We keep hearing the same thing from screening labs: their plate readers and dispensers sit idle at night because somebody has to feed them. I'd like us to build a benchtop robot that keeps microplates in four removable racks and passes them, one at a time, to an instrument on its left or right. Each rack should hold at least 40 standard 96-well plates (ANSI/SLAS 1 to 4), about 3 kg when they're full. It should also handle single deep-well blocks up to 250 g, and some customers use lidded plates or plates without a proper rim. The instruments' plate nests are centred 100 mm beyond our ends, 60 to 250 mm above the bench. A transfer should take 15 s at most.

Bench space is tight: 1 m wide, 250 mm deep without plugs and cables, and 1.3 m high. It may of course reach out past the ends to hand over a plate. Keep it under 55 kg with empty racks, so two people can place it. A technician must be able to load a rack from the front, and lift it out full without tools, so no more than 7.5 kg a rack. If power or air fails, nothing may fall. Plates get spilled and everything is wiped with 70% ethanol, so drips mustn't reach the electrics.

The lab gives us 100–240 V mains, 6.5 bar air on 6 mm tube, and Ethernet or RS-232 from the scheduling computer. We need a proper emergency stop. Expect about 100 machines a year. This is a premium instrument: reliability matters more than the last bit of cost, but don't spend where nobody benefits.

# The design

**What the plates ask for**

Forty plates of 14.35 mm make a 574 mm stack that weighs 30 N. I size everything that carries a stack for 35 N, and the arms for a 3 N block. Two cases shape the machine: a stack hanging over a moving robot, and a power or air failure at any moment.

**Where the racks and the robot go**

1. *Plates leave from the bottom of the stack.* With racks on the bench and picking from the top, the lift would need a stroke of about 560 mm, 39 plate heights. With the racks overhead it needs 105.5 mm. The racks stand in four heads at 416 mm, 216 mm apart, and the robot runs beneath them.

2. *One robot travels and swings.* A gripper that only travels would need rails to beyond the nest centres, 532 mm from the middle. That makes over 1,064 mm of machine, and the limit is 1,000. A 222 mm arm on a carriage with ±361 mm of travel reaches 583 mm from the middle of an 864 mm body.

3. *The frame is a rear upright.* A 68 mm deep housing holds the electrics, air and travel drive, and leaves the front open. The heads overhang it. A full rack of 65 N acts 72 mm ahead of the beam's front edge, and the bolts sit 54 mm behind that edge: 65 × 72 / 54 = 87 N, shared by two M5 bolts, plus the head's own share. Pushed at its top, the machine tips on its 203 mm deep feet at about 479 × 101.5 / 1,110 = 44 N, so they are bolted to the bench. Four M6 bolts, packed in the length that the lab's bench needs, come up through it into the feet; they aren't in the model yet.

**Letting one plate out of a stack**

4. *Two levels of holding.* Each rack wall ends in a spring tab with a ledge under the lowest plate. Below it, the head has two sliding shelves. The robot takes the stack's weight, air opens the tabs, and the robot drops one plate height. The tabs then close under the second plate. Clamps and shelves each move 4 mm.

5. *Springs hold, air releases.* The shelves' cylinders extend by spring and the tabs spring inward, so rimmed plates stay held without air. Plates without a step are pressed by EPDM pads. A 10 mm cylinder gives 78.5 mm² × 0.65 MPa = 51 N before losses, but only while there is air.

6. *The rack seats 30 mm deep.* Two sprung pins lock it, and a lit button releases them.

**A rack that one person can carry**

7. Stainless walls, 1.5 mm thick with long windows, keep an empty rack near 28 N. With 35 N of plates the handle sees about 65 N. Taken as a simple beam, a 10 × 3 mm strip would carry 65 × 158 / 4 / 15 = 171 MPa, which 304 stands with little to spare. Four times the load is usual for a handle, so the strip is 6 mm thick: 260 × 155 / 4 / 60 = 168 MPa.

8. The front is closed by two slim door posts. Each swings 6.5°, which moves it about 9 mm aside and clears the plates. A full-width door would stand about 130 mm out in front when open, beyond the 250 mm of depth.

**The robot's four motions**

9. *Travel:* a toothed belt on a 24-tooth pulley moves 48 mm a turn. The motor's 0.7 N·m gives about 92 N against 30 N needed. Two wide miniature rails, 76 mm apart, carry it.

10. *Lift:* a Tr8x2 screw, with two 12 mm rods to guide the head. Its lead angle is about 5.2°, so it should hold the load unpowered. A belt lift would need a brake.

11. *Swing:* ±115°. The 3 N block needs 3 × 0.222 = 0.67 N·m plus the arms' own weight. The gear motor gives 0.8 × 40/16 = 2.0 N·m at the shoulder, and a spring-applied brake holds 0.6 × 40/16 = 1.5 N·m. That leaves 0.8 N·m for the arms, whose moment is still to be added up.

12. *Level plates:* a 1:1 belt in each arm ties the wrist to a pulley that doesn't turn. This needs no wrist motor or cable. An eccentric wrist pin tensions the belt.

13. *Grip:* one screw with right and left threads draws both arms together on ball splines. The gripper points open to 88 mm, which passes an 85.48 mm flange with 1.2 mm a side. Ledges on the jaws bear a stack from below, so friction doesn't have to. A gripped plate that lifts a stack hangs on the points alone; their hold at 35 N must be worked out.

**Making a hundred a year**

- Base, beam, feet and flat posts: sawn 6061 aluminium, then machined; end posts from channel. Both rail seats are cut in one set-up.
- Heads, carriage, core, arms and brackets: milled 6061, with round inside corners for the cutter.
- Clamps and rack grippers: slices of 6063 extrusion, so each has one constant section.
- Panels, soles, rack walls, doors and handles: laser-cut sheet, bent where needed.
- Shoulder quill and wrist pins: turned stainless. Shelves: milled stainless bar. Yokes, wrist pulleys and collars: phosphor bronze, because they slide or carry teeth.
- Head shell and sensor hoods: sintered nylon, which needs no tool. Latches: moulded acetal, at 800 a year.
- Bought: rails, motors, brake, splines, bearings, belts, screws, cylinders, valves, regulators, 24 V supply, inlet and stop station.

**Order of assembly**

1. Fit rails, cover strips, buffers and travel switch to the base.
2. Build the carriage, set it on the rails, then add the core, lift motor, yokes, shell and arms. Tension the levelling belts and set the jaws level.
3. Fit the travel drive, posts, beam and feet.
4. Bolt on the heads, built aside with cylinders, locks, valves and sensors.
5. Fit the equipped rear panel, wire and hose from the front, then close the front panels.
6. Lower in the racks and connect the stop station.

**Check against the brief**

- *Capacity:* met. 659 mm above the ledges holds 45 plates; stack parts are sized for 35 N.
- *Plates and blocks:* open for rimmed ware until the tabs close further in, as the shortest plates have only 0.8 mm of ledge; a 250 g block is 2.5 N, within the arm's 3 N. Lidded and rimless ware, which hangs on the pads' friction, is to be tested.
- *Nests:* met. The wrist reaches 583 mm against 532. At full downward swing a plate's underside is about 35 mm above the bench, and level with the shoulder it can rise to 234 mm; a higher swing covers 250.
- *Transfer in 15 s:* to be tested. The lift's 2 mm lead is the slow part; the times of all moves must be added up first.
- *Size:* met, within 1,000 × 250 × 1,300 mm. The body is 864 mm wide. It is about 214 mm deep from the air fitting to the opened front arm, and 1,110 mm high, or 1,156 with a handle raised. The stop station stands apart, on its cable.
- *Mass:* met on the 48.8 kg budget against 55 kg, to be confirmed on the scales.
- *Full rack:* met on weight, 65 N or 6.6 kg against 7.5 kg; no tools, front loading. Carrying rimmed plates waits for the changed tabs. The handle is to be load-tested. Lidded or rimless ware can slip once the rack leaves the head, because only the head's clamps press the pads.
- *Nothing falls:* to be tested, with the changed tabs, for rimmed plates in the racks, where tabs and shelves close by spring. **Missed for lidded or rimless ware**, which needs air pressure. Each tab needs a spring that holds such ware without air, in or out of the head; its force has to be worked out, with a cylinder to match and a clamp that still catches the tab, which such ware holds about 2 mm further out. The lift screw, grip screw and swing brake are to be tested with power cut in mid-move.
- *Spills and ethanol:* to be tested. Cable bushes are rimmed and sealed, and a roof covers the supply and inlet. The control board stands outside that roof, under the second head's bushes, and needs a cover too.
- *Mains, air, data:* met. The supply takes 100–240 V, the inlet 6 mm tube and the regulators 7 bar; Ethernet and RS-232 are both fitted.
- *Emergency stop:* **missed as wired**, and to be tested once changed. The control board is to cut motor power when the station opens its loop, but that loop has one contact and a two-core cable, so a short between the cores would defeat it. It needs two break contacts, four cores and a safety relay that cuts motor power. The relay's place, and a board circuit that feeds the motors through it, are still to be worked out. The model also has the station behind the machine; it must stand within the operator's reach.
- *Reliability:* not shown. The life of tabs, belts and lift nut has to be worked out.
- *Cost:* not costed.

Weak spots that stay open; the first needs a change, and I will test the rest:

- The tab ledges reach only 1.7 mm under a centred plate, and about 1.3 mm on the worse side of one that has shifted. For the shortest plate that the standard allows, 127.26 mm, that falls to about 0.8 mm. The tabs must close further in, pads included, and give way to the plate below: its body stands only about 0.45 mm further in than the ledges, and level with one of them once it has shifted. How far they close, and how hard they then drag on the leaving plate, is still to be worked out.
- Each door latches only at its lower arm; its top relies on the post's stiffness. How far that gives when a full rack is tipped is to be calculated.
- A rack pushed at its top can rock within the 0.2 mm seat clearance.
- The head covers that end the grip's opening are flexible, so the controller must stop by position.
- Grip torque has a modest margin: an estimated 48 of 60 N·mm for tall ware under a stack.

Five changes that I ask for above aren't in the model that follows yet: springs that hold lidded and rimless ware without air, tabs that close further in, a cover for the control board, the bolts to the bench, and the emergency stop's second contact, extra cores, relay and place within reach. Each one protects people, so all of them hold up its release.

design.py (build123d, millimetres) builds the pieces and their assembly, and ends with product, the parts list, where each made piece names the folder of its shop programs. Its other words: bodies: what moves as one, the first standing still; joins: how the copies of a body hold; joints: a tree, each at 0 in the pose drawn; stops: copies that meet at the end of a range; couples: gears, screws, belts and cables; followers: pushed along until they touch; springs: their two ends; order: each copy with the way it comes from, and how far; show: about six seconds of the product at work; beside: lies by the product; limbs: a latch, tab or flap that bends as part of its piece; carries: the load of its use; yearly: how many are made in a year; spec: the ratings, loads, sizes and flows of such a product; harnesses: wires and cables with their ends, holds and runs, cut to length. Part 1 of 4:

FILE: design.py
"""Four-rack microplate stacker with a rail-mounted, two-armed plate robot."""
from math import cos, pi, radians, sin

from build123d import *


CLEAR = {2.5: 2.9, 3: 3.4, 4: 4.5, 5: 5.5}  # clearance holes
SINK = {3: 6.5, 4: 8, 5: 10}  # counterbores
PITCH = {2.5: 0.45, 3: 0.5, 4: 0.7, 5: 0.8}
SNUG, TIGHT, PLAY = 0.02, 0.05, 0.04

# Labware: ANSI/SLAS 1 to 4
PLATE_L, PLATE_W, PLATE_H, FLANGE_H = 127.76, 85.48, 14.35, 2.41
PLATE_TOP_L, PLATE_TOP_W, WELL_PITCH, TIP_BOX_H = 123.5, 82, 9, 58
TIP_RIM, WAFER_T = 43.5, 5.5

# Frame: the rear face is y = 0
WIDTH, DEPTH, HOUSING, PANEL_T = 864, 203, 68, 2
FOOT_L, FOOT_H, DECK, BEAM_T, BEAM_TOP = 130, 10, 22, 15, 416
FOOT_X, FOOT_SCREWS = (WIDTH - FOOT_L) / 2, [(0, -50), (0, 50)]
MID_Y, INSIDE = -HOUSING / 2, HOUSING - 2 * PANEL_T
POST_W, POST_T, POST_H = 30, 10, BEAM_TOP - BEAM_T - DECK
POST_SCREW_Y = 22
PROP_X, PROP_Y, PROP_W, PROP_T = -23, -12, 30, 20  # middle post
POST_SCREWS = [(s * (WIDTH - POST_T) / 2, MID_Y + t * POST_SCREW_Y) for s in (-1, 1) for t in (-1, 1)] + [(PROP_X, PROP_Y)]
DOWEL_D, DOWEL_L, POST_DOWELS = 4, 12, [(s * (WIDTH - POST_T) / 2, MID_Y) for s in (-1, 1)]
PANEL_EDGE, PANEL_ROWS = 22, (115, 216, 317)
PANEL_SCREWS = [(x, z) for x in (PANEL_EDGE, WIDTH / 2 - PANEL_EDGE) for z in PANEL_ROWS]
REAR_EDGE_X, REAR_LOW, REAR_HIGH = (-200, 200), 16, BEAM_TOP - BEAM_T / 2
REAR_SCREWS = [(s * (WIDTH / 2 - PANEL_EDGE), z) for s in (-1, 1) for z in PANEL_ROWS[::2]] + [(x, z) for x in REAR_EDGE_X for z in (REAR_LOW, REAR_HIGH)]
MULLION_W, MULLION_T, MULLION_END = 60, 10, 100
MULLION_SCREWS = [(x, PANEL_T - HOUSING + MULLION_T / 2) for x in (-12, 12)]
SLOT_X, SLOT_TOP = 402, 34  # the carriage's tongue runs under the front panels
KNOB_X, KNOB_Z, KNOB_D, KNOB_L, KNOB_HUB, KNOB_T, STEM_D, STEM_IN = (-136, 296), 374, 66, 18, 24, 3, 8, 10
KNOB_FACE = HOUSING + 1.5
RAIL_L, RAIL_W, RAIL_H, RAIL_Z, RAIL_GAUGE = 860, 14, 5.2, 20.5, 76  # wide miniature profile rail, size 7
RAIL_HOLES, RAIL_SEAT, RACE_D, RACE_Z, COVER_STRIP_T = [30 * i for i in range(-14, 15)], 2, 1.6, 3.5, 0.15
RACES = [(s * (RAIL_W / 2 + 0.3), RACE_Z) for s in (-1, 1)]
BLOCK_X, BLOCK_H, BLOCK_HOLES = 44, 9, (10, 19)
BLOCK_TOP = RAIL_Z + BLOCK_H

# Services on the rear panel, as (x, z)
BOARD_AT, BOARD_EDGE, BOARD_T, STANDOFF = (-170, 215), [(100, -50), (100, 50)], 1.6, 10
BOARD_HOLES = [(x, y) for x in (-94, 0, 94) for y in (-44, 44)]
PORTS = {"pendant": (-62, -32, 32, 14), "serial": (-24, -32, 32, 14), "ethernet": (66, -30, 19, 19)}  # DE-9, DE-9, RJ45 on the board
PORT_PEGS = [(12.5, 0), (12.5, 0), (5.7, 1.8)]
BOARD_PLUGS = {"J1": (-76, 36), "J2": (14, 36), "J3": (58, 36), "J4": (78, 36), "J5": (86, -12), "J6": (-86, -16), "J7": (88, 20), "J12": (-45, 36), "J13": (90, 29.5)}
SUPPLY_AT, SUPPLY_SIZE, SUPPLY_HOLES = (110, 205), (159, 97, 30), [(-60, 0), (60, 0)]
INLET_AT, INLET_SIZE, EARTH_AT, AIR_AT = (320, 205), (28, 48), (320, 255), (60, 305)
TRAY_X, TRAY_Z, TRAY_T, TRAY_SCREWS = (-5, 395), 54, 1.5, [(30, 42), (360, 42)]
ROOF_X, ROOF_Z, ROOF_SCREWS = (20, 350), 290, [(100, 276), (290, 276)]
REGULATOR_HOLES, AIR_BORE, GAUGE_PORT, GAUGE_L, TEE_Y, TEE_X = [(-11, 11), (11, -11)], 2.5, (8, 17), 27, 33, 18
UNIT_SCREWS = [(SUPPLY_AT[0] + x, SUPPLY_AT[1] + z) for x, z in SUPPLY_HOLES] + [(k + x, KNOB_Z + z) for k in KNOB_X for x, z in REGULATOR_HOLES] + TRAY_SCREWS + ROOF_SCREWS

# Stacker head: origin under the rack's middle
RACK_PITCH, RACK_Y = 216, -138
RACK_X = [RACK_PITCH * (i - 1.5) for i in range(4)]
HEAD_H, HEAD_R, HEAD_FRONT, MOUTH, SEAT, BAY = 42, 35, -DEPTH - RACK_Y, 112, 12, 27.5
HEAD_BOLTS, HEAD_DOWELS, HEAD_PASSAGES, PASSAGE_D = [(-60, 126), (60, 126)], [(-74, 128), (74, 128)], [(0, 94), (0, 116)], 14
SOLE_T, SOLE_SCREWS = 5, [(74, -55), (68.7, 56)]
SENSOR_WALL, SENSOR_Z, SENSOR_HOLES, SENSOR_GAP, RACK_EYE, NOTCH_EYE = 74, 21, [(-30.5, 13), (30.5, 13)], 1, 38, 59.5
SENSOR_EDGE, HOOD_T, HOOD_SEAT, SNOUT_W = [(65, -18), (65, 2), (43, 2), (43, 18)], 5, 2.5, 6.5
EYES = {"PLATE": [(-23, 15), (-17, 15)], "LOW_PLATE": [(23, 0), (17, 0)],  # emitter and receiver; the plate sensors look past the robot's arm
        **{"RACK_" + side: [(s * RACK_EYE, 14.5), (s * RACK_EYE, 8.5)] for side, s in (("L", -1), ("R", 1))},
        **{"NOTCH_" + side: [(s * NOTCH_EYE, -14.5), (s * NOTCH_EYE, -8.5)] for side, s in (("L", -1), ("R", 1))}}
SENSOR_PLUGS, SENSOR_PLUG_Y = {"J1": 0, "J2": 15, "J3": 30, "J4": -30, "J5": -16}, -9
CYLINDER_X, CYLINDER_H, STROKE, ROD_END, BARB_X, CLAMP_BARBS = 78, 13.5, 4, 73, 14, (10.5, 18)
SLIDEWAY_Y, SLIDEWAY_H, SLIDE_PLAY, COLLAR_NECK, COLLAR_HEAD, COLLAR_L = 27, 6, 0.1, 5, 8, 6
SHELF_Z, CLAMP_Z = BAY - 1.5 * CYLINDER_H, BAY - 0.5 * CYLINDER_H
UNIT_HOLES, UNIT_SINK = [(6, -7), (6, 7)], 3.2  # cylinders and lock solenoids
LOCK_X, LOCK_Y, LOCK_STROKE = 74, -33, 3
VALVE_Y, VALVE_H, VALVE_HOLES = 116, 23, [(-14, 8), (14, 8)]
OUTLETS = [(-5, 9), (-7, CLAMP_Z), (-0.5, CLAMP_Z)]  # shelf back, clamp open, clamp shut
BUTTON_AT, BUTTON_TRAVEL = (-56, 94), 1.5

# Rack: origin at the middle of its foot; the shaft is an SBS nest, 128.6 x 86.4
RACK_H, WALL_T, SHAFT_X, SHAFT_Y = 682, 1.5, 64.3, 43.2
WALL_X, WALL_Y = SHAFT_X + WALL_T, SHAFT_Y + WALL_T
GUIDE_X, GUIDE_Y, NEST_R, LEAD_IN, LEAD_OUT = SHAFT_X - 0.15, SHAFT_Y - 0.2, 3.5, 1.5, 0.6  # the head centres a plate under the rack
SEAT_X, SEAT_Y = WALL_X + 0.2, WALL_Y + 0.2
FRONT_EDGE, REAR_EDGE, BEND_X, RAMP = 54, 47, 62.5, 12
LEDGE, TAB_W, TAB_ROOT, TAB_SCREWS, PRONG_X = 23, 40, 135, [(-13, 28.5), (13, 28.5)], 69
TAB_PIVOT, PRONG_Z, LEDGE_X, PAD_X, PAD_T, PAD_Z = 124, 12.5, 62.2, 61.8, 1.5, (LEDGE - 3.3, LEDGE - 0.8)
BRACKET_Z, BRACKET_H, BRACKET_X, SLOT_FLOOR, DOOR_ARM_H, SKIN_T = (90, 646), 40, 87, 70, 20, 2
LINK_H, LINK_Z, FINGER_H, LUG_R, LUG_T = 9, 631, 12, 20, 6  # the upper door arm, and the top bracket's fingers and lugs
WALL_SCREW_Y, FLANGE_SCREW = 32, (52, BRACKET_Z[1])
WALL_SCREWS = [(WALL_SCREW_Y, BRACKET_Z[0]), (-WALL_SCREW_Y, BRACKET_Z[0]), (-WALL_SCREW_Y, LINK_Z)]
HINGE, CATCH, KEEPER, PIN_D, DOOR_OPEN = (77.5, 37), (77.5, 11.5), (82.5, 9.5), 3, 6.5
DOOR_X, DOOR_W, DOOR_SIDE, DOOR_L, DOOR_SCREW_Y = 76.5, 18, 9, 632, -37
DOOR_Y, DOOR_Z = -SHAFT_Y - 0.3, RACK_H - DOOR_L / 2  # the door stands back from the stop support, so that no rising plate catches
DOOR_SCREWS = [(DOOR_SCREW_Y, z) for z in (2 * DOOR_Z - LINK_Z, LINK_Z)]
NECK_X, STOP_D = (SLOT_FLOOR + 0.5, DOOR_X - WALL_T), 6  # the door arms end inside the door's angle
LATCH_T, LATCH_TRAVEL, LATCH_X, LATCH_NOSE, LATCH_L, SPRING_D, SPRING_WIRE, SPRING_L = 4, 4, 73, 6.5, 17, 3.6, 0.4, 11
SLIDER_Y, SLIDER_D = 11, 19
HANDLE_W, HANDLE_T, HANDLE_REACH, HANDLE_Y, BUSH_D, BUSH_L, BUSH_RIM = 10, 6, 54, 10, 5, 8.5, (9, 1.5)
HANDLE_Z = BRACKET_Z[1] + (BRACKET_H + HANDLE_W) / 2

# Travel drive
TRAVEL, PULLEY_X, BELT_Z, BELT_W, BELT_T, TRAVEL_PULLEY = 361, 400, 31, 9, 0.9, 14.8  # GT2, 24 teeth
NEMA17, NEMA11, SPACER_L, TENSIONER_T = 31, 23, 28, 7
TENSIONER_SCREWS = [(0, -14), (0, 14)]
TONGUE_W, TONGUE_T, TONGUE_SCREWS, MAST_TOP = 30, 3, [(-9.5, 53), (9.5, 53)], 110
MAST_Y, BELT_SCREWS = MID_Y - RACK_Y - TRAVEL_PULLEY / 2 - BELT_T, [(-9, 45), (9, 45)]
BUFFER_D, BUFFER_H = 10, 8
CHAIN_L, CHAIN_H, CHAIN_W, CHAIN_BORE, CHAIN_Y, CHAIN_X, CHAIN_FLOOR = 460, 15, 16.5, 10, -31.5, 15, 2.5
CHAIN_R, CHAIN_SCREWS = (MAST_TOP - TRAY_Z) / 2, [(2, 0), (10, 0)]
SWITCH_L, SWITCH_H, SWITCH_HOLE, TRAVEL_HOME = 28, 7, 23, (9 - TRAVEL, -41.5)
BUFFERS = [(s * (TRAVEL + (TONGUE_W + BUFFER_D) / 2), -60) for s in (-1, 1)]

# Robot: the carriage's origin is on the bench, the head's on the shoulder axis
ROBOT_X, SHOULDER_Z, LEAN, SWING, LIFT = 22, 156, 103, 115, (-1.5, 104)
CARRIAGE_W, CARRIAGE_D, SKIRT, SADDLE_R, NOTCH, SOCKET, CHANNEL = 138, 118, 26.5, 84, 52, 20, 20
SADDLE_Z = SHOULDER_Z - SADDLE_R
BLOCK_SCREWS = [(s * BLOCK_X + u * BLOCK_HOLES[0] / 2, t * (RAIL_GAUGE + BLOCK_HOLES[1]) / 2) for s in (-1, 1) for t in (-1, 1) for u in (-1, 1)]
COVER_T, FASCIA_SCREWS, SIDE_SCREW = 3, [(-60, 48), (60, 48)], (16, 42)
SHELL_R, SHELL_TOP, SHELL_CORNER, SHELL_Y, SHELL_T = 75, 136, 48, 43, 3
COVER_SCREWS, SHELL_LUGS = [(-67, -8), (67, -8), (-32, 127), (32, 127)], [(-55, -25), (55, -25), (55, 55)]
RODS, ROD_D, BUSHING_D, BUSHING_L = [(-35, 19), (35, 19)], 12, 21, 57
BUSHING_SCREWS, WASHER_T = [(-24.5, 8.5), (24.5, 8.5)], 1.2  # a large washer holds each bushing against its shoulder
LIFT_AT, DUCT_AT, TUBE_D, TUBE_BORE, TUBE_FOOT = (35, -10), (-35, -10), 16, 10, 15
NUT_SEAT, NUT_L, NUT_RIM, NUT_SCREW_Z, NUT_DIMPLE, LEAD_D, LEAD = 12, 18, 4, 5, 0.8, 8, 2
CORE_X, CORE_FRONT, CORE_REAR, CORE_LOW, CORE_TOP, RECESS = 62, 29, 32, -50, 74, 11
SWING_FACE, ACTUATOR_D, ACTUATOR_L, GRIP_FACE, GRIP_WALL, BRAKE_FACE, BRAKE_D, BRAKE_L = 4, 46, 38, 9, 6, 24, 48, 14
ACTUATOR_HOLES, BRAKE_HOLES = [(20 * cos(radians(a)), 20 * sin(radians(a))) for a in (30, 150, 270)], [(-21, 0), (21, 0)]
ROD_L = SHOULDER_Z + CORE_LOW + BUSHING_L + LIFT[1] - SADDLE_Z + SOCKET
PILOT_H, LIFT_MOTOR_L = 2, 44  # the lift motor is held by longer screws in place of its tie bolts
TUBE_TOP = SHOULDER_Z + CORE_TOP - PILOT_H + LIFT[0] - NUT_RIM
TUBE_L = TUBE_TOP - SADDLE_Z + SOCKET
SWING_Z, SMALL_PULLEY, LARGE_PULLEY, SWING_BELT_Y, HUB_SCREW_Y = 46.6, 14.5, 37.4, 12.8, 26  # 3GT, 16 and 40 teeth
GRIP_Z, GRIP, GRIP_LEAD, GRIP_NUT_D, GRIP_SCREW_Y = -36, (-1.5, 3), 1, 10, 39.5
GRIP_COLLAR, KEY_W, KEY_L, KEY_Y, KEY_FLOOR = (12.5, 1), 3, 10, 17, 9.3
QUILL_D, QUILL_Y, QUILL_RIM, BEARING_D, BEARING_W = 25, 40, 28.5, 37, 7
STUB_D, SPLINE_D, SPLINE_L, BALL_ROWS = 12, 21, 35, [(0, -6), (0, 6)]  # size 12 ball spline
BEARING_Y = (4 - CORE_FRONT, RECESS - BEARING_W)
YOKE_Y, YOKE_T, YOKE_HUB, CLIP_T, CLIP_GROOVE, SHIM_T, STUB_END = 31.5, 5.5, 32, 1.1, 9, 0.5, 2
CLIP_Y, GRIP_LOCK_Y = QUILL_Y - GRIP[0], YOKE_Y + (YOKE_T - GRIP_COLLAR[1]) / 2
ARM_L, ARM_Y, ARM_T, ARM_TIP, TAIL_R, HUB_R, BELT_FLOOR, TENON = 222, 49.3, 11.2, 14.5, 78, 40, 54, (11.6, 8, 3.5)
STOP_R, STOP_W = 22.5, 8  # the quill's lug, which ends the swing and is the flag of its home switch
SWING_HOME, LIFT_HOME, LOOP_CLIP, CLIP_LUG = (STOP_R + 1, -23.5), (RODS[1][0] - 8.5, RODS[1][1]), (5 - CORE_X, 15), 7
LINER_T, LINER_SCREWS, CAP_SCREWS = 1, [(0, -28), (0, 100), (0, 170)], [(0, 28), (0, 76)]
LEVEL_D, LEVEL_TEETH, LEVEL_W, LEVEL_LEAD, END_PLAY = 20.25, 22, 4.8, 0.4, 0.1  # HTD 3M
JAW_Y, JAW_T, JAW_DROP, JAW_POINTS, JAW_SEAT, JAW_HUB, JAW_LEDGE = 44, 4, 21, (-28, 28), 14, 22, 2.6  # shut on an 80.5 wide body, the jaws clear SLAS 1 flanges
WRIST_D, WRIST_HEAD, WRIST_TIP, THROW, TIP_SCREW_Y = 8, (10.5, 1.5), 6, 0.6, 57  # the eccentric wrist pin
WRIST_X, WRIST_Z = -ARM_L * sin(radians(LEAN)), ARM_L * cos(radians(LEAN))
CABLE_D, GROMMET_L, MOUNT_H, TIE_Y = 3.4, 8, 3.5, 63
PENDANT_AT, PENDANT_W, PENDANT_H, STOP_TRAVEL = (390, 130), 68, 53, 4

TOP, FACE, SIDE = Plane.XY, Plane.XZ, Plane.YZ  # their normals point up, to the front and to the right
INWARD, CUT = Plane((0, 0, 0), x_dir=(0, -1, 0), z_dir=(-1, 0, 0)), Mode.SUBTRACT


def block(xs, ys, zs, mode=Mode.ADD):
    """A box between three pairs of limits."""
    with Locations((sum(xs) / 2, sum(ys) / 2, sum(zs) / 2)):
        Box(*(abs(b - a) for a, b in (xs, ys, zs)), mode=mode)


def boss(plane, d, start, end, at=((0, 0),), mode=Mode.ADD):
    """Cylinders at points of a plane, between two heights over it."""
    with BuildSketch(plane.offset(start)) as circles:
        with Locations(*at):
            Circle(d / 2)
    extrude(circles.sketch, end - start, dir=plane.z_dir, mode=mode)


def holes(plane, d, start, end, at=((0, 0),)):
    boss(plane, d, start, end, at, CUT)


def countersinks(plane, size, at):
    """Seats for ISO 10642 screws."""
    with Locations(plane), Locations(*at):
        CounterSinkHole(CLEAR[size] / 2, 1.12 * size, counter_sink_angle=90)


def sunk_threads(plane, depth, at):
    """M2.5 threads with a countersunk mouth, so that a flat head clamps the sheet in front of them."""
    with Locations(plane), Locations(*at):
        CounterSinkHole(2.5 / 2, 1.7, depth, 90)


def outline(*corners, mode=Mode.ADD):
    """A polygon in the open sketch; a corner's third number is its radius."""
    with BuildSketch() as shape:
        Polygon(*[c[:2] for c in corners], align=None)
        for x, y, radius in (c for c in corners if len(c) == 3):
            fillet(shape.vertices().sort_by_distance((x, y))[0], radius)
    face = shape.face()
    add(face if face.normal_at().Z > 0 else -face, mode=mode)


def symmetric(*half):
    """The corners of a right half, followed by those of the left."""
    return [*half, *[(-x, *rest) for x, *rest in reversed(half)]]


def strip(thickness, radius, *path):
    """The section of bent sheet about its middle line, in the open sketch."""
    with BuildSketch() as section:
        with BuildLine():
            FilletPolyline(*path, radius=radius + thickness / 2)
        trace(line_width=thickness)
    add(section.sketch)


def belt_line(d1, d2, span):
    """What a belt encloses round circles at the origin and at y = span, in the open sketch."""
    slant, way = (d1 - d2) / 2 / span, span / abs(span)
    level = (1 - slant ** 2) ** 0.5
    a, b, c, d = symmetric((d1 / 2 * level, d1 / 2 * slant), (d2 / 2 * level, span + d2 / 2 * slant))
    with BuildSketch() as shape:
        with BuildLine():
            Line(a, b)
            ThreePointArc(b, (0, span + way * d2 / 2), c)
            Line(c, d)
            ThreePointArc(d, (0, -way * d1 / 2), a)
        make_face()
    add(shape.sketch)


def square(pitch, x=0, y=0):
    return [(x + s * pitch / 2, y + t * pitch / 2) for s in (-1, 1) for t in (-1, 1)]


def shifted(points, x, y):
    return [(x + u, y + v) for u, v in points]


def both(points):
    return [(s * x, y) for s in (1, -1) for x, y in points]


# ---------------------------------------------------------------- frame

def make_base():
    rails = [RACK_Y + s * RAIL_GAUGE / 2 for s in (-1, 1)]
    with BuildPart() as base:
        block((-WIDTH / 2, WIDTH / 2), (-DEPTH, -PANEL_T), (FOOT_H, DECK))
        for y in rails:  # each rail lies against the front shoulder of its seat
            block((-WIDTH / 2, WIDTH / 2), (y - RAIL_W / 2, y + RAIL_W / 2 + 1), (RAIL_Z, DECK), CUT)
        holes(TOP, 3, FOOT_H, DECK, [(x, y) for x in RAIL_HOLES for y in rails] + shifted([TRAVEL_HOME], 0, SWITCH_HOLE))
        holes(TOP, DOWEL_D + SNUG, FOOT_H, DECK, POST_DOWELS)
        holes(TOP, 4, FOOT_H, DECK, BUFFERS + shifted(TENSIONER_SCREWS, PULLEY_X, MID_Y))
        holes(TOP, 5, FOOT_H, DECK, both(shifted(FOOT_SCREWS, FOOT_X, -DEPTH / 2)))
        for size, at in ((4, POST_SCREWS), (3, square(NEMA17, -PULLEY_X, MID_Y))):
            holes(TOP, CLEAR[size], FOOT_H, DECK, at)
            holes(TOP, SINK[size], FOOT_H, FOOT_H + 4.5, at)
        holes(FACE, 4, PANEL_T, PANEL_T + 11, [(x, REAR_LOW) for x in REAR_EDGE_X])
    return base.part


def make_foot():
    with BuildPart() as foot:
        block((-FOOT_L / 2, FOOT_L / 2), (-DEPTH / 2, DEPTH / 2), (0, FOOT_H))
        with BuildSketch(TOP.offset(FOOT_H)), Locations((FOOT_L / 2, 0)):  # takes the plate that locates the next instrument
            RectangleRounded(50, 150, 8)
        extrude(amount=-4, mode=CUT)
        holes(TOP, CLEAR[5], 0, FOOT_H, FOOT_SCREWS)
        holes(TOP, SINK[5], 0, 5.5, FOOT_SCREWS)
        holes(TOP, 6, 0, FOOT_H, [(-30, -80), (-30, 80)])  # M6 for risers or bench bolts
        for s in (-1, 1):  # M5 for the optional shield
            holes(FACE, 5, s * DEPTH / 2, s * (DEPTH / 2 - 12), [(15, FOOT_H / 2)])
    return foot.part


def make_end_post():
    with BuildPart() as post:
        block((0, POST_W), (-INSIDE / 2, INSIDE / 2), (0, POST_H))
        block((POST_T, POST_W), (POST_T - INSIDE / 2, INSIDE / 2 - POST_T), (0, POST_H), CUT)
        holes(FACE, 4, -INSIDE / 2, INSIDE / 2, [(PANEL_EDGE, z - DECK) for z in PANEL_ROWS])
        for ends in ((0, 16), (POST_H - 16, POST_H)):
            holes(TOP, 4, *ends, [(POST_T / 2, s * POST_SCREW_Y) for s in (-1, 1)])
        for ends in ((0, DOWEL_L / 2 + 2), (POST_H - DOWEL_L / 2 - 2, POST_H)):
            holes(TOP, DOWEL_D - SNUG, *ends, [(POST_T / 2, 0)])
    return post.part


def make_middle_post():
    with BuildPart() as post:
        block((-PROP_W / 2, PROP_W / 2), (-PROP_T / 2, PROP_T / 2), (0, POST_H))
        for ends in ((0, 16), (POST_H - 16, POST_H)):
            holes(TOP, 4, *ends)
    return post.part


def make_beam():
    low = BEAM_TOP - BEAM_T
    with BuildPart() as beam:
        block((-WIDTH / 2, WIDTH / 2), (PANEL_T - HOUSING, -PANEL_T), (low, BEAM_TOP))
        holes(TOP, CLEAR[4], low, BEAM_TOP, POST_SCREWS + MULLION_SCREWS)
        holes(TOP, SINK[4], BEAM_TOP - 4.5, BEAM_TOP, POST_SCREWS + MULLION_SCREWS)
        holes(TOP, DOWEL_D + SNUG, low, BEAM_TOP, POST_DOWELS + [p for x in RACK_X for p in shifted(HEAD_DOWELS, x, RACK_Y)])
        for x in RACK_X:
            holes(TOP, CLEAR[5], low, BEAM_TOP, shifted(HEAD_BOLTS, x, RACK_Y))
            holes(TOP, PASSAGE_D, low, BEAM_TOP, shifted(HEAD_PASSAGES, x, RACK_Y))
        holes(FACE, 4, PANEL_T, PANEL_T + 11, [(x, REAR_HIGH) for x in REAR_EDGE_X])
    return beam.part


def make_mullion():
    top, front = BEAM_TOP - BEAM_T, HOUSING - PANEL_T
    with BuildPart() as mullion:
        block((-MULLION_W / 2, MULLION_W / 2), (-front, MULLION_T - front), (MULLION_END, top))
        holes(FACE, 4, front - MULLION_T, front, both([(PANEL_EDGE, z) for z in PANEL_ROWS]))
        holes(TOP, 4, top - 14, top, MULLION_SCREWS)
    return mullion.part


def front_panel(side, knob_x):
    with BuildPart() as panel:
        with BuildSketch(FACE):
            outline((side * 0.4, SLOT_TOP), (side * SLOT_X, SLOT_TOP, 4), (side * SLOT_X, DECK), (side * WIDTH / 2, DECK),
                    (side * WIDTH / 2, BEAM_TOP), (side * 0.4, BEAM_TOP))
        extrude(amount=PANEL_T)
        holes(FACE, KNOB_D + 2, 0, PANEL_T, [(knob_x, KNOB_Z)])
        holes(FACE, 18, 0, PANEL_T, [(knob_x + KNOB_D / 2 + 3, KNOB_Z)])  # finger notch at the knob's rim
        holes(FACE, CLEAR[4], 0, PANEL_T, [(side * x, z) for x, z in PANEL_SCREWS])
    return panel.part


def make_left_panel():
    return front_panel(-1, KNOB_X[0])


def make_right_panel():
    return front_panel(1, KNOB_X[1])


def make_rear_panel():
    with BuildPart() as panel:
        with BuildSketch(FACE):
            outline(*symmetric((WIDTH / 2, FOOT_H), (WIDTH / 2, BEAM_TOP)))
            for x, z, w, h in PORTS.values():
                with Locations((BOARD_AT[0] + x, BOARD_AT[1] + z)):
                    RectangleRounded(w, h, 1, mode=CUT)
            with Locations(INLET_AT):
                Rectangle(INLET_SIZE[0] + 0.2, INLET_SIZE[1] + 0.2, mode=CUT)
            with Locations((SUPPLY_AT[0] + 50, 135), (SUPPLY_AT[0] + 50, 370)), GridLocations(12, 0, 12, 1):  # vents
                SlotOverall(30, 4, rotation=90, mode=CUT)
        extrude(amount=PANEL_T)
        holes(FACE, CLEAR[4], 0, PANEL_T, REAR_SCREWS)
        holes(FACE, CLEAR[3], 0, PANEL_T, UNIT_SCREWS)
        holes(FACE, 4.2, 0, PANEL_T, shifted(BOARD_HOLES, *BOARD_AT))
        holes(FACE, 4, 0, PANEL_T, [EARTH_AT])
        holes(FACE, 12.5, 0, PANEL_T, [AIR_AT])
    return panel.part


def make_cable_tray():  # the energy chain lies on it
    y, z = -PANEL_T - TRAY_T / 2, TRAY_Z - TRAY_T / 2
    with BuildPart() as tray:
        with BuildSketch(SIDE.offset(TRAY_X[0])):
            strip(TRAY_T, TRAY_T, (y, z - 18), (y, z), (CHAIN_Y - CHAIN_W / 2, z))
        extrude(amount=TRAY_X[1] - TRAY_X[0], dir=(1, 0, 0))
        holes(FACE, CLEAR[3], 0, 5, TRAY_SCREWS)
        holes(TOP, CLEAR[3], z - TRAY_T, TRAY_Z, shifted(CHAIN_SCREWS, 0, CHAIN_Y))
    return tray.part


def make_drip_roof():  # sheds what drips from the beam, clear of the supply and the mains inlet
    y = -PANEL_T - TRAY_T / 2
    with BuildPart() as roof:
        with BuildSketch(SIDE.offset(ROOF_X[0])):
            strip(TRAY_T, TRAY_T, (y, ROOF_Z - 20), (y, ROOF_Z), (y - 52 * cos(radians(8)), ROOF_Z - 52 * sin(radians(8))))
        extrude(amount=ROOF_X[1] - ROOF_X[0], dir=(1, 0, 0))
        holes(FACE, CLEAR[3], 0, 5, ROOF_SCREWS)
    return roof.part


def make_regulator_knob():
    with BuildPart() as knob:
        boss(TOP, KNOB_D, 0, KNOB_T)
        boss(TOP, KNOB_HUB, 0, KNOB_L)
        holes(TOP, STEM_D, KNOB_L - STEM_IN, KNOB_L)
        holes(SIDE, 4, 0, KNOB_HUB, [(0, KNOB_L - STEM_IN / 2)])
    return knob.part


def make_tensioner():
    with BuildPart() as plate:
        with BuildSketch():
            RectangleRounded(24, 40, 3)
            with Locations(*TENSIONER_SCREWS):
                SlotOverall(12, CLEAR[4], mode=CUT)
        extrude(amount=TENSIONER_T)
        holes(TOP, 5, 0, TENSIONER_T)
    return plate.part


# ---------------------------------------------------------------- stacker head

def make_stacker_head():
    half, y, hood = RACK_PITCH / 2 - 0.2, GUIDE_Y, SENSOR_WALL - 8
    relief_x, relief_y = GUIDE_X - 2.3, GUIDE_Y - 2.3
    with BuildPart() as head:
        with BuildSketch():
            outline(*symmetric((half, -RACK_Y), (half, HEAD_FRONT, HEAD_R), (MOUTH / 2, HEAD_FRONT, 4), (MOUTH / 2, -y),
                               (GUIDE_X, -y), (GUIDE_X, y), (REAR_EDGE, y), (REAR_EDGE, SENSOR_WALL, 5.5)))
            RectangleRounded(2 * CYLINDER_X - 1, TAB_W + 4.4, 3.5, mode=CUT)  # guides the shelves and clears the tabs
            with GridLocations(2 * relief_x, 2 * relief_y, 2, 2):  # reliefs for a plate's corners
                Circle(NEST_R, mode=CUT)
        extrude(amount=HEAD_H)
        with BuildSketch(TOP.offset(SEAT)):  # the rack's seat
            RectangleRounded(2 * SEAT_X, 2 * SEAT_Y, NEST_R)
        extrude(amount=HEAD_H, mode=CUT)
        # lead-ins for a rising plate, a sinking plate and the rack
        for plane, x, y, size in ((TOP, GUIDE_X, GUIDE_Y, LEAD_IN), (-TOP.offset(SEAT), GUIDE_X, GUIDE_Y, LEAD_OUT), (-TOP.offset(HEAD_H), SEAT_X, SEAT_Y, LEAD_IN)):
            with BuildSketch(plane):
                RectangleRounded(2 * (x + size), 2 * (y + size), NEST_R + size)
            extrude(amount=size + 1, taper=45, mode=CUT)
        with BuildSketch():  # bay for cylinders, locks, valves, hoses and sensors
            outline(*symmetric((40, 131, 5), (40, 119.5, 6), (104, 119.5, 20), (104, -30, 6), (97, -46, 4), (72, -46, 4), (72, hood, 2)))
        extrude(amount=BAY, mode=CUT)
        block((-LOCK_X, LOCK_X), (LOCK_Y - 3.5, LOCK_Y + 3.5), (0, CLAMP_Z + 2.2), CUT)
        block((-LOCK_X, LOCK_X), (-SLIDEWAY_Y - 0.5, SLIDEWAY_Y + 0.5), (0, SLIDEWAY_H), CUT)
        for s in (-1, 1):  # the notch sensors look through these
            block((s * (NOTCH_EYE - SNOUT_W / 2 - 0.5), s * (relief_x + NEST_R)), (relief_y, SENSOR_WALL), (0, 17), CUT)
        holes(TOP, 3, BAY, BAY + 9, both(shifted(UNIT_HOLES, CYLINDER_X, 0) + shifted(UNIT_HOLES, LOCK_X, LOCK_Y)) + shifted(VALVE_HOLES, 0, VALVE_Y))
        holes(TOP, 4, 0, 11, both(SOLE_SCREWS))
        holes(TOP, 5, 0, 14, HEAD_BOLTS)
        holes(TOP, DOWEL_D - SNUG, 0, DOWEL_L / 2 + 2, HEAD_DOWELS)
        holes(TOP, 12, BAY, HEAD_H, [BUTTON_AT])
        holes(FACE, 3, -SENSOR_WALL - 9, -SENSOR_WALL, shifted(SENSOR_HOLES, 0, SENSOR_Z))
    return head.part


def make_sole():
    half, back = RACK_PITCH / 2 - 0.7, -RACK_Y - HOUSING - 5
    with BuildPart() as sole:
        with BuildSketch():
            outline((half, back, 2), (half, HEAD_FRONT + 0.5, HEAD_R), (MOUTH / 2, HEAD_FRONT + 0.5, 4), (MOUTH / 2, -WALL_Y), (WALL_X, -WALL_Y, 3),
                    (WALL_X, WALL_Y, 3), (50, WALL_Y), (50, back, 2))
        extrude(amount=SOLE_T / 2, both=True)
        holes(TOP, CLEAR[4], -SOLE_T, SOLE_T, SOLE_SCREWS)
    return sole.part


def make_shelf():  # two fingers reach under the plate's flange
    y, neck, head, inner = SLIDEWAY_Y, COLLAR_NECK / 2 + 0.4, COLLAR_HEAD / 2 + 2.2, ROD_END - COLLAR_L / 2
    with BuildPart() as shelf:
        with BuildSketch():
            outline((ROD_END, -y, 1), (ROD_END, y, 1), (61, y, 1), (61, 10, 1), (65, 10, 3), (65, -10, 3), (61, -10, 1), (61, -y, 1))
            with Locations((inner - COLLAR_L / 4, 0)):  # the rod's collar floats in this T-slot, so the rod takes no side load
                SlotOverall(2 * head, COLLAR_L / 2 + 0.4, rotation=90, mode=CUT)
            outline((inner, -neck), (ROD_END, -neck), (ROD_END, neck), (inner, neck), mode=CUT)
        extrude(amount=SEAT)
        for s in (-1, 1):  # its ears run between the head and the sole
            block((60, ROD_END), (s * (TAB_W / 2 + 2), s * y), (SLIDEWAY_H - SLIDE_PLAY, SEAT), CUT)
    return shelf.part


def make_rod_collar():
    return stepped((COLLAR_HEAD, 0, COLLAR_L / 2), (COLLAR_NECK, 0, COLLAR_L), bore=(3, 0, COLLAR_L))


def make_clamp():  # its slot takes the prong of a rack gripper; drawn back, its flat top bars the prong
    with BuildPart() as clamp:
        with BuildSketch(FACE):
            outline((64.8, -5, 0.5), (ROD_END, -5, 0.5), (ROD_END, 9.2, 0.5), (PRONG_X + 2.5, 9.2), (PRONG_X + 1.7, 7.7), (PRONG_X + 1.7, 3, 0.5),
                    (PRONG_X - 1.7, 3, 0.5), (PRONG_X - 1.7, 7.7), (PRONG_X - 2.5, 9.2), (64.8, 9.2))
        extrude(amount=TAB_W / 2 - 2, both=True)
        holes(SIDE, 3, 60, ROD_END)
    return clamp.part


def circuit_board(edge, at):
    with BuildPart() as board:
        with BuildSketch():
            outline(*symmetric(*edge))
        extrude(amount=BOARD_T)
        holes(TOP, 3.2, 0, BOARD_T, at)
    return board.part


def make_sensor_board():  # notch sensors at the two rear corners tell which way A1 lies; the front two are left off
    return circuit_board(SENSOR_EDGE, SENSOR_HOLES)


def make_sensor_hood():  # covers the board against splashes, and gives each emitter and receiver a dark bore of its own
    eyes, snout = [eye for pair in EYES.values() for eye in pair], SENSOR_WALL - SENSOR_GAP - BOARD_T - SEAT_Y - 1
    with BuildPart() as hood:
        with BuildSketch():
            outline(*symmetric(*[(x + 0.5, y + (1 if y > 0 else -1)) for x, y in SENSOR_EDGE]))
        extrude(amount=HOOD_T)
        with BuildSketch(), Locations(*both([(NOTCH_EYE, -11.5)])):
            SlotCenterToCenter(6, SNOUT_W, rotation=90)
        extrude(amount=snout)
        with BuildSketch():  # room for the chips
            outline((-54, -16.5), (54, -16.5), (54, -5), (12, -5), (12, 8), (-33, 8), (-33, -5), (-54, -5))
        extrude(amount=HOOD_T - 1.5, mode=CUT)
        holes(TOP, 5, 0, 3.5, eyes)
        holes(TOP, 3.5, 0, snout, eyes)
        holes(TOP, CLEAR[3], 0, HOOD_T, SENSOR_HOLES)
        holes(TOP, SINK[3], HOOD_SEAT, HOOD_T, SENSOR_HOLES)
    return hood.part


def make_control_board():
    return circuit_board(BOARD_EDGE, BOARD_HOLES + [p for (x, y, *_), peg in zip(PORTS.values(), PORT_PEGS) for p in shifted(both([peg]), x, y)])


# ---------------------------------------------------------------- rack

def make_right_wall():
    x, y, support = SHAFT_X + WALL_T / 2, SHAFT_Y + WALL_T / 2, RACK_H - DOOR_L - 3
    with BuildPart() as wall:
        with BuildSketch():
            strip(WALL_T, WALL_T, (REAR_EDGE, y), (x, y), (x, -y), (FRONT_EDGE, -y))
        extrude(amount=RACK_H, dir=(0, 0, 1))
        block((0, WALL_X), (-WALL_Y, -40), (support, RACK_H), CUT)  # above the stop support, the door closes the front
        block((RACK_EYE - 3, REAR_EDGE), (SHAFT_Y, WALL_Y), (RAMP, HEAD_H - SEAT))  # the flag that a rack sensor sees
        with BuildSketch(FACE):  # slanted ends lead the plates' corners past the flanges
            outline((0, 0), (BEND_X, 0), (FRONT_EDGE, RAMP), (0, RAMP))
        extrude(amount=WALL_Y, both=True, mode=CUT)
        with BuildSketch(FACE):
            outline((BEND_X, support), (FRONT_EDGE, support), (FRONT_EDGE, support - RAMP))
        extrude(amount=WALL_Y, mode=CUT)
        with BuildSketch(SIDE.offset(SHAFT_X)):
            with BuildLine():  # the long window, open at the top
                flank = ThreePointArc((4, 172), (18, 296), (24, 520))
                Line((24, 520), (24, RACK_H))
                mirror(about=Plane.YZ)
                Line((24, RACK_H), (-24, RACK_H))
                TangentArc((4, 172), (-4, 172), tangent=-(flank % 0))
            make_face()
            with Locations((0, 88)):  # the opening that softens the spring tab
                SlotOverall(100, 26, rotation=90)
            with Locations(*both([(TAB_W / 2 + 1, TAB_ROOT / 2)])):
                SlotOverall(TAB_ROOT, 2, rotation=90)
            Rectangle(TAB_W + 4, 2 * LEDGE)
        extrude(amount=WALL_T, dir=(1, 0, 0), mode=CUT)
        fillet(wall.edges().filter_by(Axis.X).group_by(Axis.Z)[-1].filter_by_position(Axis.Y, -41, 25), 5)
        countersinks(INWARD.offset(-SHAFT_X), 2.5, [(-y, z) for y, z in TAB_SCREWS + WALL_SCREWS])
        countersinks(FACE.offset(-SHAFT_Y), 2.5, [FLANGE_SCREW])
        holes(SIDE, 6, SHAFT_X, WALL_X, both([(LOCK_Y, CLAMP_Z - SEAT)]))  # it locks either way round
    return wall.part


def make_left_wall():
    return make_right_wall().mirror(SIDE)


def make_rack_gripper():  # a ledge under the lowest plate, a groove for the pad and a prong for the clamp
    back, (low, high) = PRONG_X + 1, PAD_Z
    with BuildPart() as gripper:
        with BuildSketch(FACE):
            outline((LEDGE_X, LEDGE), (LEDGE_X, high), (PAD_X + PAD_T, high), (PAD_X + PAD_T, low), (LEDGE_X + 0.3, low), (LEDGE_X + 0.3, LEDGE - 4),
                    (PRONG_X - 1, LEDGE - 4, 0.5), (PRONG_X - 1, PRONG_Z), (back, PRONG_Z), (back, LEDGE + 11, 0.5), (WALL_X, LEDGE + 11, 0.5), (WALL_X, LEDGE))
        extrude(amount=TAB_W / 2, both=True)
        sunk_threads(INWARD.offset(-WALL_X), back - WALL_X, TAB_SCREWS)
    return gripper.part


def make_gripper_pad():  # the clamp presses it on lidded or straight-sided ware, which gives the ledge no step
    with BuildPart() as pad:
        block((PAD_X, PAD_X + PAD_T), (-TAB_W / 2, TAB_W / 2), PAD_Z)
    return pad.part


def bracket_plan(*side):
    """A bracket's bowed back and its sides, in the open sketch."""
    with BuildSketch() as plan:
        with BuildLine():
            ThreePointArc(side[0][:2], (0, 62), (-side[0][0], side[0][1]))
            Polyline(*[c[:2] for c in symmetric(*side)])
        make_face()
        for x, y, radius in symmetric(*side):
            fillet(plan.vertices().sort_by_distance((x, y))[0], radius)
    add(plan.sketch)


def make_rack_bracket():  # the door arms cover its sides, and are hinged in its slots
    x = BRACKET_X - SKIN_T - 0.8
    with BuildPart() as bracket:
        with BuildSketch():
            bracket_plan((x, 50, 10), (x, -19, 6), (SLOT_FLOOR, -19, 5.5), (SLOT_FLOOR, -40, 1))
            outline(*symmetric((WALL_X, -50), (WALL_X, -26), (68.5, -21, 6), (68.5, 21, 6), (WALL_X, 26), (WALL_X, 50, 6), (30, 54, 60)), mode=CUT)
        extrude(amount=BRACKET_H / 2, both=True)
        for s in (-1, 1):
            block((s * SLOT_FLOOR, s * BRACKET_X), (-50, 70), (-DOOR_ARM_H / 2 - 0.1, DOOR_ARM_H / 2 + 0.1), CUT)
        for plane in (SIDE, INWARD):
            sunk_threads(plane.offset(-WALL_X), SLOT_FLOOR - WALL_X, both([(WALL_SCREW_Y, 0)]))
        holes(TOP, PIN_D - SNUG, -BRACKET_H / 2, BRACKET_H / 2, both([HINGE, CATCH]))
    return bracket.part


def make_top_bracket():  # two plain blocks with round lugs for the handle; a low finger reaches each wall's front strip
    top, middle, front = BRACKET_H / 2, BRACKET_Z[1], -21
    with BuildPart() as bracket:
        with BuildSketch(TOP.offset(-top)):
            bracket_plan((BRACKET_X, 50, 10), (BRACKET_X, front, 2), (BRACKET_X - LUG_T, front, 2), (60, 10, 1))
        extrude(amount=BRACKET_H, dir=(0, 0, 1))
        with BuildSketch(TOP.offset(-top)):
            outline(*symmetric((SLOT_FLOOR, -40), (SLOT_FLOOR, front, 6.5), (BRACKET_X - 3, front), (BRACKET_X - 3, 10)))
        extrude(amount=FINGER_H, dir=(0, 0, 1))
        with BuildSketch():  # the walls' rear corners seat in it
            outline(*symmetric((WALL_X, -50), (WALL_X, WALL_Y, 6.5), (REAR_EDGE - 1, WALL_Y), (REAR_EDGE - 1, 54, 6.5)))
            with Locations(*both([(WALL_X - 5.2, WALL_Y - 5.2)])):
                Circle(6.5)
        extrude(amount=top, both=True, mode=CUT)
        with BuildSketch(TOP.offset(-top)):  # the door arms swing in its underside
            outline((SLOT_FLOOR, -50), (BRACKET_X - 3, -50), (BRACKET_X - 3, HINGE[1] + 7, 6.5), (SLOT_FLOOR, HINGE[1] + 7, 6.5))
            mirror(about=Plane.YZ)
        extrude(amount=LINK_H + 1, dir=(0, 0, 1), mode=CUT)
        for x in (-BRACKET_X, BRACKET_X - LUG_T):
            with BuildSketch(SIDE.offset(x)) as lug:
                with Locations((HANDLE_Y, RACK_H - middle - LUG_R)):
                    Circle(LUG_R)
                with Locations((HANDLE_Y, top - LUG_R / 2)):
                    Rectangle(2 * LUG_R + 8, LUG_R)
                fillet(lug.vertices().sort_by_distance((HANDLE_Y, RACK_H - middle))[:2], 3.5)
            extrude(amount=LUG_T, dir=(1, 0, 0))
        for plane, s in ((SIDE, 1), (INWARD, -1)):
            countersinks(plane.offset(BRACKET_X), 3, [(s * HANDLE_Y, HANDLE_Z - middle)])
            sunk_threads(plane.offset(-WALL_X), SLOT_FLOOR - WALL_X, [(-s * WALL_SCREW_Y, LINK_Z - middle)])
        sunk_threads(FACE.offset(-WALL_Y), 7, both([(FLANGE_SCREW[0], 0)]))
        holes(TOP, PIN_D - SNUG, -top, top, both([HINGE]))
    return bracket.part


def make_upper_door_arm():  # it floats on its pin; the lower arm sets the door's height and stops it
    (inner, outer), (x, y) = NECK_X, HINGE
    with BuildPart() as arm:
        with BuildSketch():
            outline((x - 5, y + 5, 4.5), (inner, -20), (inner, DOOR_Y + 0.2), (outer, DOOR_Y + 0.2, 2), (outer, -25, 20), (x + 5, y + 5, 4.5))
        extrude(amount=LINK_H / 2, both=True)
        holes(TOP, PIN_D + 0.1, -LINK_H / 2, LINK_H / 2, [HINGE])
        holes(SIDE, 3, *NECK_X, [(DOOR_SCREW_Y, 0)])
    return arm.part


def make_lower_door_arm():  # a plain block outside; its rib lies in the bracket's slot
    (inner, outer), rear, face = NECK_X, HINGE[1] + 5, BRACKET_X - SKIN_T
    front = (inner, DOOR_Y + 0.1), (outer, DOOR_Y + 0.1, 2), (outer, -27, 5.5), (BRACKET_X, -27, 5), (BRACKET_X, rear, 1)
    with BuildPart() as arm:
        with BuildSketch():
            outline(*front, (face, rear), (face, -20, 5.5), (inner, -20, 5.5))
        extrude(amount=BRACKET_H / 2, both=True)
        with BuildSketch():
            outline(*front, (inner, rear, 6))
        extrude(amount=DOOR_ARM_H / 2, both=True)
        with BuildSketch(SIDE.offset(BRACKET_X)), Locations((LATCH_NOSE - LATCH_TRAVEL - 0.85, 0)):  # the latch's pocket, under its button
            RectangleRounded(LATCH_L + LATCH_TRAVEL + 2, LATCH_T + 0.4, 1.6, align=(Align.MIN, Align.CENTER))
        extrude(amount=LATCH_X - 0.2 - BRACKET_X, mode=CUT)
        for d, at in ((PIN_D + 0.1, HINGE), (PIN_D - SNUG, KEEPER), (STOP_D, (CATCH[0] - (STOP_D - PIN_D - 0.1) / 2, CATCH[1]))):  # the last stops the door both ways
            holes(TOP, d, -DOOR_ARM_H / 2, DOOR_ARM_H / 2, [at])
        holes(SIDE, 3, *NECK_X, [(DOOR_SCREW_Y, s * (DOOR_SCREWS[0][1] - BRACKET_Z[0])) for s in (-1, 1)])  # one for each hand
    return arm.part


def make_latch():
    (x, y), r, tail, face = CATCH, PIN_D / 2, LATCH_NOSE + LATCH_L, BRACKET_X + 0.2
    with BuildPart() as latch:
        with BuildSketch():  # the hook lies behind the catch pin
            outline((LATCH_X, LATCH_NOSE), (face + 1, LATCH_NOSE), (face + 1, SLIDER_Y + 5), (face - 0.7, SLIDER_Y + 5), (face - 0.7, tail), (LATCH_X, tail), (LATCH_X, y + 6.2),
                    (x + r + 0.3, y + 6.2, 1), (x + r + 0.3, y - 2, 1), (x - r - 0.1, y - 2, 1), (x - r - 0.1, y + 2, 0.5), (LATCH_X, y + 2))
            with Locations((KEEPER[0], KEEPER[1] - r)):  # window for the keeper pin and the spring
                Rectangle(SPRING_D + 0.3, PIN_D + SPRING_L, align=(Align.CENTER, Align.MIN), mode=CUT)
        extrude(amount=LATCH_T / 2, both=True)
        with BuildSketch():  # the finger button
            outline((face, SLIDER_Y), (face + 3.2, SLIDER_Y), (face + 2.4, SLIDER_Y + SLIDER_D / 2, 1), (face + 0.2, SLIDER_Y + SLIDER_D / 2))
        revolve(axis=Axis((0, SLIDER_Y, 0), (1, 0, 0)))
    return latch.part


def make_door():
    x, y, screws = DOOR_X - WALL_T / 2, DOOR_Y - WALL_T / 2, shifted(DOOR_SCREWS, 0, -DOOR_Z)
    with BuildPart() as door:
        with BuildSketch():
            strip(WALL_T, WALL_T, (DOOR_X - DOOR_W, y), (x, y), (x, DOOR_Y - WALL_T + DOOR_SIDE))
        extrude(amount=DOOR_L / 2, both=True)
        boss(SIDE, 9, DOOR_X - WALL_T, DOOR_X, screws)  # ears for the arms
        holes(SIDE, CLEAR[3], DOOR_X - WALL_T, DOOR_X, screws)
    return door.part


def make_handle():  # it folds down behind the lugs
    x = BRACKET_X - LUG_T - 0.5 - HANDLE_T / 2
    with BuildPart() as handle:
        with BuildSketch():
            strip(HANDLE_T, 4 * HANDLE_T, *symmetric((x, -HANDLE_W / 2), (x, HANDLE_REACH)))
        extrude(amount=HANDLE_W / 2, both=True)
        with BuildSketch(SIDE), Locations((HANDLE_REACH, 0)):  # round ends about the pivots
            SlotCenterToCenter(2 * HANDLE_REACH, HANDLE_W)
        extrude(amount=BRACKET_X, both=True, mode=Mode.INTERSECT)
        holes(SIDE, BUSH_D + 0.3, -BRACKET_X, BRACKET_X)
    return handle.part


def make_handle_bush():
    return stepped((BUSH_D, 0, BUSH_L), (BUSH_RIM[0], 0, BUSH_RIM[1]), bore=(3, 0, BUSH_L))


def ring(bore, d, length):
    with BuildPart() as tube:
        boss(TOP, d, 0, length)
        holes(TOP, bore, 0, length)
    return tube.part


def make_latch_spring():
    return ring(SPRING_D - 2 * SPRING_WIRE, SPRING_D, SPRING_L)


# ---------------------------------------------------------------- robot

def saddle():
    """The carriage seen from the front, in the open sketch."""
    with BuildSketch() as shape:
        outline(*symmetric((CARRIAGE_W / 2, SKIRT), (CARRIAGE_W / 2, 85, 60), (64, 110)))
        with Locations((0, SHOULDER_Z)):
            Circle(SADDLE_R, mode=CUT)
        fillet(shape.vertices().group_by(Axis.Y)[-1], 2)
    add(shape.sketch)

def make_carriage():
    half, floor = CARRIAGE_W / 2, SADDLE_Z - SOCKET
    with BuildPart() as carriage:
        with BuildSketch(FACE):
            saddle()
        extrude(amount=CARRIAGE_D / 2, both=True)
        block((-half, half), (-NOTCH / 2, NOTCH / 2), (SADDLE_Z, SHOULDER_Z), CUT)
        for y in (-RAIL_GAUGE / 2, RAIL_GAUGE / 2):
            with BuildSketch(TOP.offset(SKIRT)), Locations(*both([(BLOCK_X, y)])):
                RectangleRounded(38, 29, 5.5)
            extrude(amount=BLOCK_TOP - SKIRT, mode=CUT)
        with BuildSketch(TOP.offset(SKIRT)):  # the cable's way from the tongue to its tube
            outline((6, 70), (-6, 70), (-6, 18, 6), (-44, -2, 6), (-44, -19, 6), (-15, -19, 6), (6, 10, 6))
        extrude(amount=CHANNEL, mode=CUT)
        holes(TOP, 14, SKIRT, BLOCK_TOP, RODS)
        holes(TOP, ROD_D, floor, SADDLE_Z, RODS)
        holes(TOP, CLEAR[5], SKIRT, floor, RODS)
        holes(TOP, SINK[5], SKIRT, floor - 10, RODS)
        holes(TOP, TUBE_FOOT, floor, SADDLE_Z, [LIFT_AT, DUCT_AT])
        holes(TOP, TUBE_BORE, SKIRT, floor, [LIFT_AT, DUCT_AT])
        holes(TOP, CLEAR[3], SKIRT, SHOULDER_Z, BLOCK_SCREWS)
        holes(TOP, SINK[3], BLOCK_TOP + 27, SHOULDER_Z, BLOCK_SCREWS)
        holes(TOP, 3, SKIRT, SKIRT + 10, TONGUE_SCREWS)
        holes(FACE, 3, CARRIAGE_D / 2 - 9, CARRIAGE_D / 2, FASCIA_SCREWS)
        holes(SIDE, 4, -half, 10 - half, [SIDE_SCREW])
    return carriage.part


def make_fascia():
    with BuildPart() as fascia:
        with BuildSketch():
            saddle()
        extrude(amount=COVER_T)
        countersinks(TOP.offset(COVER_T), 3, FASCIA_SCREWS)
    return fascia.part


def make_tongue():  # reaches into the housing, to the belt and the energy chain
    y, low, high = MAST_Y - TONGUE_T / 2, SKIRT - TONGUE_T / 2, MAST_TOP - TONGUE_T / 2
    with BuildPart() as tongue:
        with BuildSketch(SIDE):
            strip(TONGUE_T, 4, (46, low), (y, low), (y, high), (y + 20, high))
        extrude(amount=TONGUE_W / 2, both=True)
        countersinks(Plane((0, 0, SKIRT - TONGUE_T), x_dir=(-1, 0, 0), z_dir=(0, 0, -1)), 3, TONGUE_SCREWS)
        holes(FACE, CLEAR[3], -MAST_Y, TONGUE_T - MAST_Y, BELT_SCREWS)
        holes(TOP, 4, SKIRT - TONGUE_T, SKIRT, both([(4, TIE_Y)]))  # for a cable tie
        holes(TOP, 3, high - TONGUE_T, MAST_TOP, shifted(CHAIN_SCREWS, 0, CHAIN_Y - RACK_Y))
    return tongue.part


def make_column_tube():  # one carries the lift nut, the other the cable
    with BuildPart() as tube:
        boss(TOP, TUBE_FOOT + TIGHT, 1, SOCKET)
        boss(TOP, TUBE_D, SOCKET, TUBE_L)
        holes(TOP, TUBE_BORE, 0, TUBE_L)
        holes(TOP, NUT_SEAT, TUBE_L - NUT_L, TUBE_L)
        holes(SIDE, 3, 0, TUBE_D, [(0, TUBE_L - NUT_SCREW_Z)])
    return tube.part
